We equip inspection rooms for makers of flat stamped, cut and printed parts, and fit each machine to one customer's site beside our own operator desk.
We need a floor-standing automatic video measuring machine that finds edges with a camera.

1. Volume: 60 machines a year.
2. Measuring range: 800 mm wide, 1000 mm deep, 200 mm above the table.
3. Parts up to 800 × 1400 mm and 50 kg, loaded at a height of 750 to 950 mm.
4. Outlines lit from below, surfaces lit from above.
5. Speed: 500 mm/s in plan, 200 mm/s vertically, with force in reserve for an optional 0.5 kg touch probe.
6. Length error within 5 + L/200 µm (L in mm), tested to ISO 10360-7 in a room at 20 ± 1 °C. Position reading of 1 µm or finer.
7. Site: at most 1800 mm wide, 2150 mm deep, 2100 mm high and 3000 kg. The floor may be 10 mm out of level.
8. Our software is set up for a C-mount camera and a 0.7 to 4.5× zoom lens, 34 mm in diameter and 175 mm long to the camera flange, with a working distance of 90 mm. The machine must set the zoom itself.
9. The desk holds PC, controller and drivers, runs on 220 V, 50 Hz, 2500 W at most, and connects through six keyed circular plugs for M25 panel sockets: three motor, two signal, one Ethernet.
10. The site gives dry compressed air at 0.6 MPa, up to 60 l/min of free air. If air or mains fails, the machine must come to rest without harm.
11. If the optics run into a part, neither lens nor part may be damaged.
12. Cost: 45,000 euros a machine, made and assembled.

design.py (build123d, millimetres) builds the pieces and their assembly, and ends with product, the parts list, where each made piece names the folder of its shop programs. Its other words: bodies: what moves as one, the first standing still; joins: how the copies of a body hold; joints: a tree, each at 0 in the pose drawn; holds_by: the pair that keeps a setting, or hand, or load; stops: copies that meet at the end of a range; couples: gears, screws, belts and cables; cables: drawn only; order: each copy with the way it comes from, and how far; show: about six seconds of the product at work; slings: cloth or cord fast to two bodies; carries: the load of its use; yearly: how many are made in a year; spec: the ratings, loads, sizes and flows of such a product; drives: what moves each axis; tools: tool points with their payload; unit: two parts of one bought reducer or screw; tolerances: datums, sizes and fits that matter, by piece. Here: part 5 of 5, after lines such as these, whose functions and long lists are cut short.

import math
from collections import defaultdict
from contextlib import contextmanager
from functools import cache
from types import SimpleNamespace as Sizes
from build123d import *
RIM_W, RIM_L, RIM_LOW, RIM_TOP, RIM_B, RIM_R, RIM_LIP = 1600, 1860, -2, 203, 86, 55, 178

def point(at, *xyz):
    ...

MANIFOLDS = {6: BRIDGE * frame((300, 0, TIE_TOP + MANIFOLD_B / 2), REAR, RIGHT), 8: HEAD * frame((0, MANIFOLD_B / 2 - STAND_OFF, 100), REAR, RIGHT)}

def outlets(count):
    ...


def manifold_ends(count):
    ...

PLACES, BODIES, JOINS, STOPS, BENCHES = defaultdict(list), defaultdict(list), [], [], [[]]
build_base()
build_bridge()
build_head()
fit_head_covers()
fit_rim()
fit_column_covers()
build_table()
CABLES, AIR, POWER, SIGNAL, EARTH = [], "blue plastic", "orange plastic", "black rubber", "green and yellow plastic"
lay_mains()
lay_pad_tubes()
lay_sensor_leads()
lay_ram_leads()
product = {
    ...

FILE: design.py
    # The desk (220 V 50 Hz, filter, 16 A breaker, 30 mA RCD) holds the controller and all drivers, and plugs into the six sockets at the rear.
    #   220 V through the contactor. The two-channel stop button and the air pressure switch brake all axes under power and open it 0.3 s later;
    #   without power each drive shorts its motor's windings.
    #     Y servo drive, 4 A, 12 A peak -> Y servo cable; X servo drive, 2.5 A, 7.5 A peak -> X servo cable; Z servo drive, 1.5 A, 4.5 A peak -> Z servo cable.
    #     The drives' current limits are set to 678 N of thrust for Y (190 N on a side pad), 150 N for X and 50 N downward for Z (130 N with the ram's weight).
    #     A slow-down switch holds its axis to 50 mm/s toward that end; a limit switch, or the guard switch at the ring light, stops it.
    #     Each servo cable has 4 x 0.75 mm2 with the earth core, a screened encoder pair and a brake pair.
    #     Earth: from each servo socket to a stud of its own on the rim, and in 2.5 mm2 from the rim to the right column and on to the carriage plate.
    #   24 V 5 A supply, a 1 A fuse for each trunk's 24 V core: Z brake 0.3 A (Z drive's brake output, off with the contactor) -> Z servo cable;
    #     lamp stepper driver 1.3 A, lamp LED dimmer 0.02 A, Y and lamp switches -> bridge trunk -> junction board on the tie;
    #     zoom stepper driver 0.7 A, eight ring light dimmers 0.02 A each, X, Z and guard switches -> head trunk -> junction board on the Z strap.
    #   5 V 1 A from the controller: three read heads, the zoom fork and the beam's temperature sensor -> the two trunks;
    #     the centre rail's temperature sensor -> the bridge trunk's socket; a loose one for the part stays at the desk. Camera: 48 V PoE, 3 W -> camera cable.
    #   The two junction boards are alike, so the one on the tie has sockets to spare.
    "cables": CABLES,
    "order": BENCHES[0],
    "show": [
        {"move": {"Z": 150}, "seconds": 0.8},
        {"move": {"Y": -160, "X": 450, "lamp": 450}, "seconds": 1.2},
        {"move": {"Z": 0, "zoom": 100}, "seconds": 0.9},
        {"light": True, "seconds": 0.5},
        {"move": {"Y": 400, "X": -200, "lamp": -200, "Z": 60, "zoom": -100}, "seconds": 1.9},
        {"move": {"Y": 0, "X": 0, "lamp": 0, "Z": 0, "zoom": 0}, "seconds": 1.1},
    ],
    "carries": [{"on": ["Table glass-1"], "newtons": 500}],
    "spec": {"size": [RIM_W, None, 1905], "grams": 2450000, "volts": 220, "watts": 2500,
             "flows": [{"of": "air", "bar": 5, "bore": 2, "in": list(point(at * manifold_ends(n)[0], 0, 0, 2)), "out": list(point(at * outlets(n)[0], 0, 0, 2))}
                       for n, at in MANIFOLDS.items()]},
}
